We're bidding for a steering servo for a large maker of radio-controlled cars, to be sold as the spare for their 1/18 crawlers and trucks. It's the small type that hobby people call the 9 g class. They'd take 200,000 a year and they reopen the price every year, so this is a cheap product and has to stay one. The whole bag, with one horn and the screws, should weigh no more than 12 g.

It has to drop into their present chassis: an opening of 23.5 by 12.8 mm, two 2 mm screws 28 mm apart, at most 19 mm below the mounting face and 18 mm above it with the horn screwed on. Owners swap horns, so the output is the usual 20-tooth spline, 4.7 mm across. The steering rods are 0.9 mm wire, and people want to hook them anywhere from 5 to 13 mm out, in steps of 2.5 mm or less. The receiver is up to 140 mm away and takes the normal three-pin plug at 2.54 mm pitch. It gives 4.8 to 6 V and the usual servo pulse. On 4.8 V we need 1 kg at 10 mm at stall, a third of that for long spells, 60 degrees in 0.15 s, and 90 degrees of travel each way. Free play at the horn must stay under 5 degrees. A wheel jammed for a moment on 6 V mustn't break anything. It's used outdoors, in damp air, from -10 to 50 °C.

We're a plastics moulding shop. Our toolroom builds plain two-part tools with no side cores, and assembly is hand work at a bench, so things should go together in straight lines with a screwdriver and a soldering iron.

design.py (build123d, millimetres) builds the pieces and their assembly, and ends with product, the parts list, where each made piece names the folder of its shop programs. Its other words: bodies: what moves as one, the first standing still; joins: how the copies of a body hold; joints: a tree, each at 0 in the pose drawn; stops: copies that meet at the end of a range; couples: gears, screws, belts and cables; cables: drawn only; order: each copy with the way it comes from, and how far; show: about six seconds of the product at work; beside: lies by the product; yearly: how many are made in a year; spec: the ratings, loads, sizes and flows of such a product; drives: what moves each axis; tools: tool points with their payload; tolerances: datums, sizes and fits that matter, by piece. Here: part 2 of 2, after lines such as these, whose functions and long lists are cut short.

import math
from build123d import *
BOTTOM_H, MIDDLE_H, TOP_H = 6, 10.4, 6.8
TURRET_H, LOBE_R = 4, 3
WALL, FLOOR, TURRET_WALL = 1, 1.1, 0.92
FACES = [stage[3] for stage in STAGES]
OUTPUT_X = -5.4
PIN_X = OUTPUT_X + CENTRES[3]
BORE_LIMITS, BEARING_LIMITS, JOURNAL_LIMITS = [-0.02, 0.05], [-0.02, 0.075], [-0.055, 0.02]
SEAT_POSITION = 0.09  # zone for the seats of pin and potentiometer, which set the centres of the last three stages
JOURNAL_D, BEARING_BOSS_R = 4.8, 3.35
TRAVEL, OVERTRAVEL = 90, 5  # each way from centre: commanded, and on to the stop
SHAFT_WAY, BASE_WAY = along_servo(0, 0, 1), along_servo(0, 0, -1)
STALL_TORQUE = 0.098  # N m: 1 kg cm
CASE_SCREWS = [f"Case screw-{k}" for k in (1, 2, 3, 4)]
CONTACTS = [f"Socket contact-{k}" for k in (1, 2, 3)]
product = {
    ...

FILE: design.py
    "order": [
        {"put": ["Middle case-1"]},
        {"put": ["Gear pin-1"], "from": SHAFT_WAY, "travel": 5},
        {"put": ["Potentiometer body-1", "Potentiometer shaft-1"], "from": BASE_WAY, "travel": 22},
        {"group": "motor", "steps": [
            {"put": ["Motor stator-1", "Motor end cap-1", "Motor rotor-1"]},
            {"put": ["Motor pinion-1"], "from": SHAFT_WAY, "travel": 4},
        ]},
        {"put": ["@motor"], "from": BASE_WAY, "travel": 16},  # its plus mark on the side of the brown core
        # The board comes with the lead on; it drops over tail boss, tags and legs, and its five joints are soldered on the open face
        {"put": ["Control board-1"], "from": BASE_WAY, "travel": 6},
        {"put": ["Gear 1-1"], "from": SHAFT_WAY, "travel": 12},
        {"put": ["Gear 2-1"], "from": SHAFT_WAY, "travel": 10},
        {"put": ["Gear 3-1"], "from": SHAFT_WAY, "travel": 9},
        {"put": ["Output gear-1"], "from": SHAFT_WAY, "travel": 7},  # slid down the flat until it rests on gear 2
        {"put": ["Top cover-1"], "from": SHAFT_WAY, "travel": 16},
        {"put": ["Bottom cover-1"], "from": BASE_WAY, "travel": 8},  # with a drop of glue in its notch for the lead
        {"put": CASE_SCREWS, "from": BASE_WAY, "travel": 22},
        {"put": ["Plug housing-1", *CONTACTS], "from": [0, 0, 1], "travel": 10},  # comes crimped on the lead
        {"put": ["Horn-1", "Horn screw-1", "Mounting screw-1", "Mounting screw-2"], "from": [0, 0, 1], "travel": 10},
    ],
    "show": [
        {"move": {"output": TRAVEL}, "seconds": 1.2},
        {"move": {"output": -TRAVEL}, "seconds": 2},
        {"move": {"output": 30}, "seconds": 1.2},
        {"move": {"output": -30}, "seconds": 0.8},
        {"move": {"output": 0}, "seconds": 0.8},
    ],
    # The core pins are lapped to suit at the mould trial; at these limits every bearing still runs free
    "tolerances": {
        "Top cover": {"features": [{"at": [OUTPUT_X, 0, TOP_H + TURRET_H - WALL], "size": BEARING_LIMITS}]},
        "Middle case": {"features": [{"at": [x, 0, MIDDLE_H - WALL], "position": SEAT_POSITION} for x in (PIN_X, OUTPUT_X)]},
        "Output gear": {"features": [{"at": [JOURNAL_D / 2, 0, FACES[3] + WALL], "size": JOURNAL_LIMITS}]},
        **{f"Gear {k}": {"features": [{"at": [0, 0, FACES[k - 1]], "size": BORE_LIMITS}]} for k in (1, 2, 3)},
    },
    "beside": ["Horn-1", "Horn screw-1", "Mounting screw-1", "Mounting screw-2"],
    "spec": {
        "grams": 10.3,
        "volts": 4.8,
        "use": "model vehicle, outdoor",
        "celsius": [-10, 50],
        "loads": [{"joint": "output", "newton_metres": STALL_TORQUE}],
    },
}
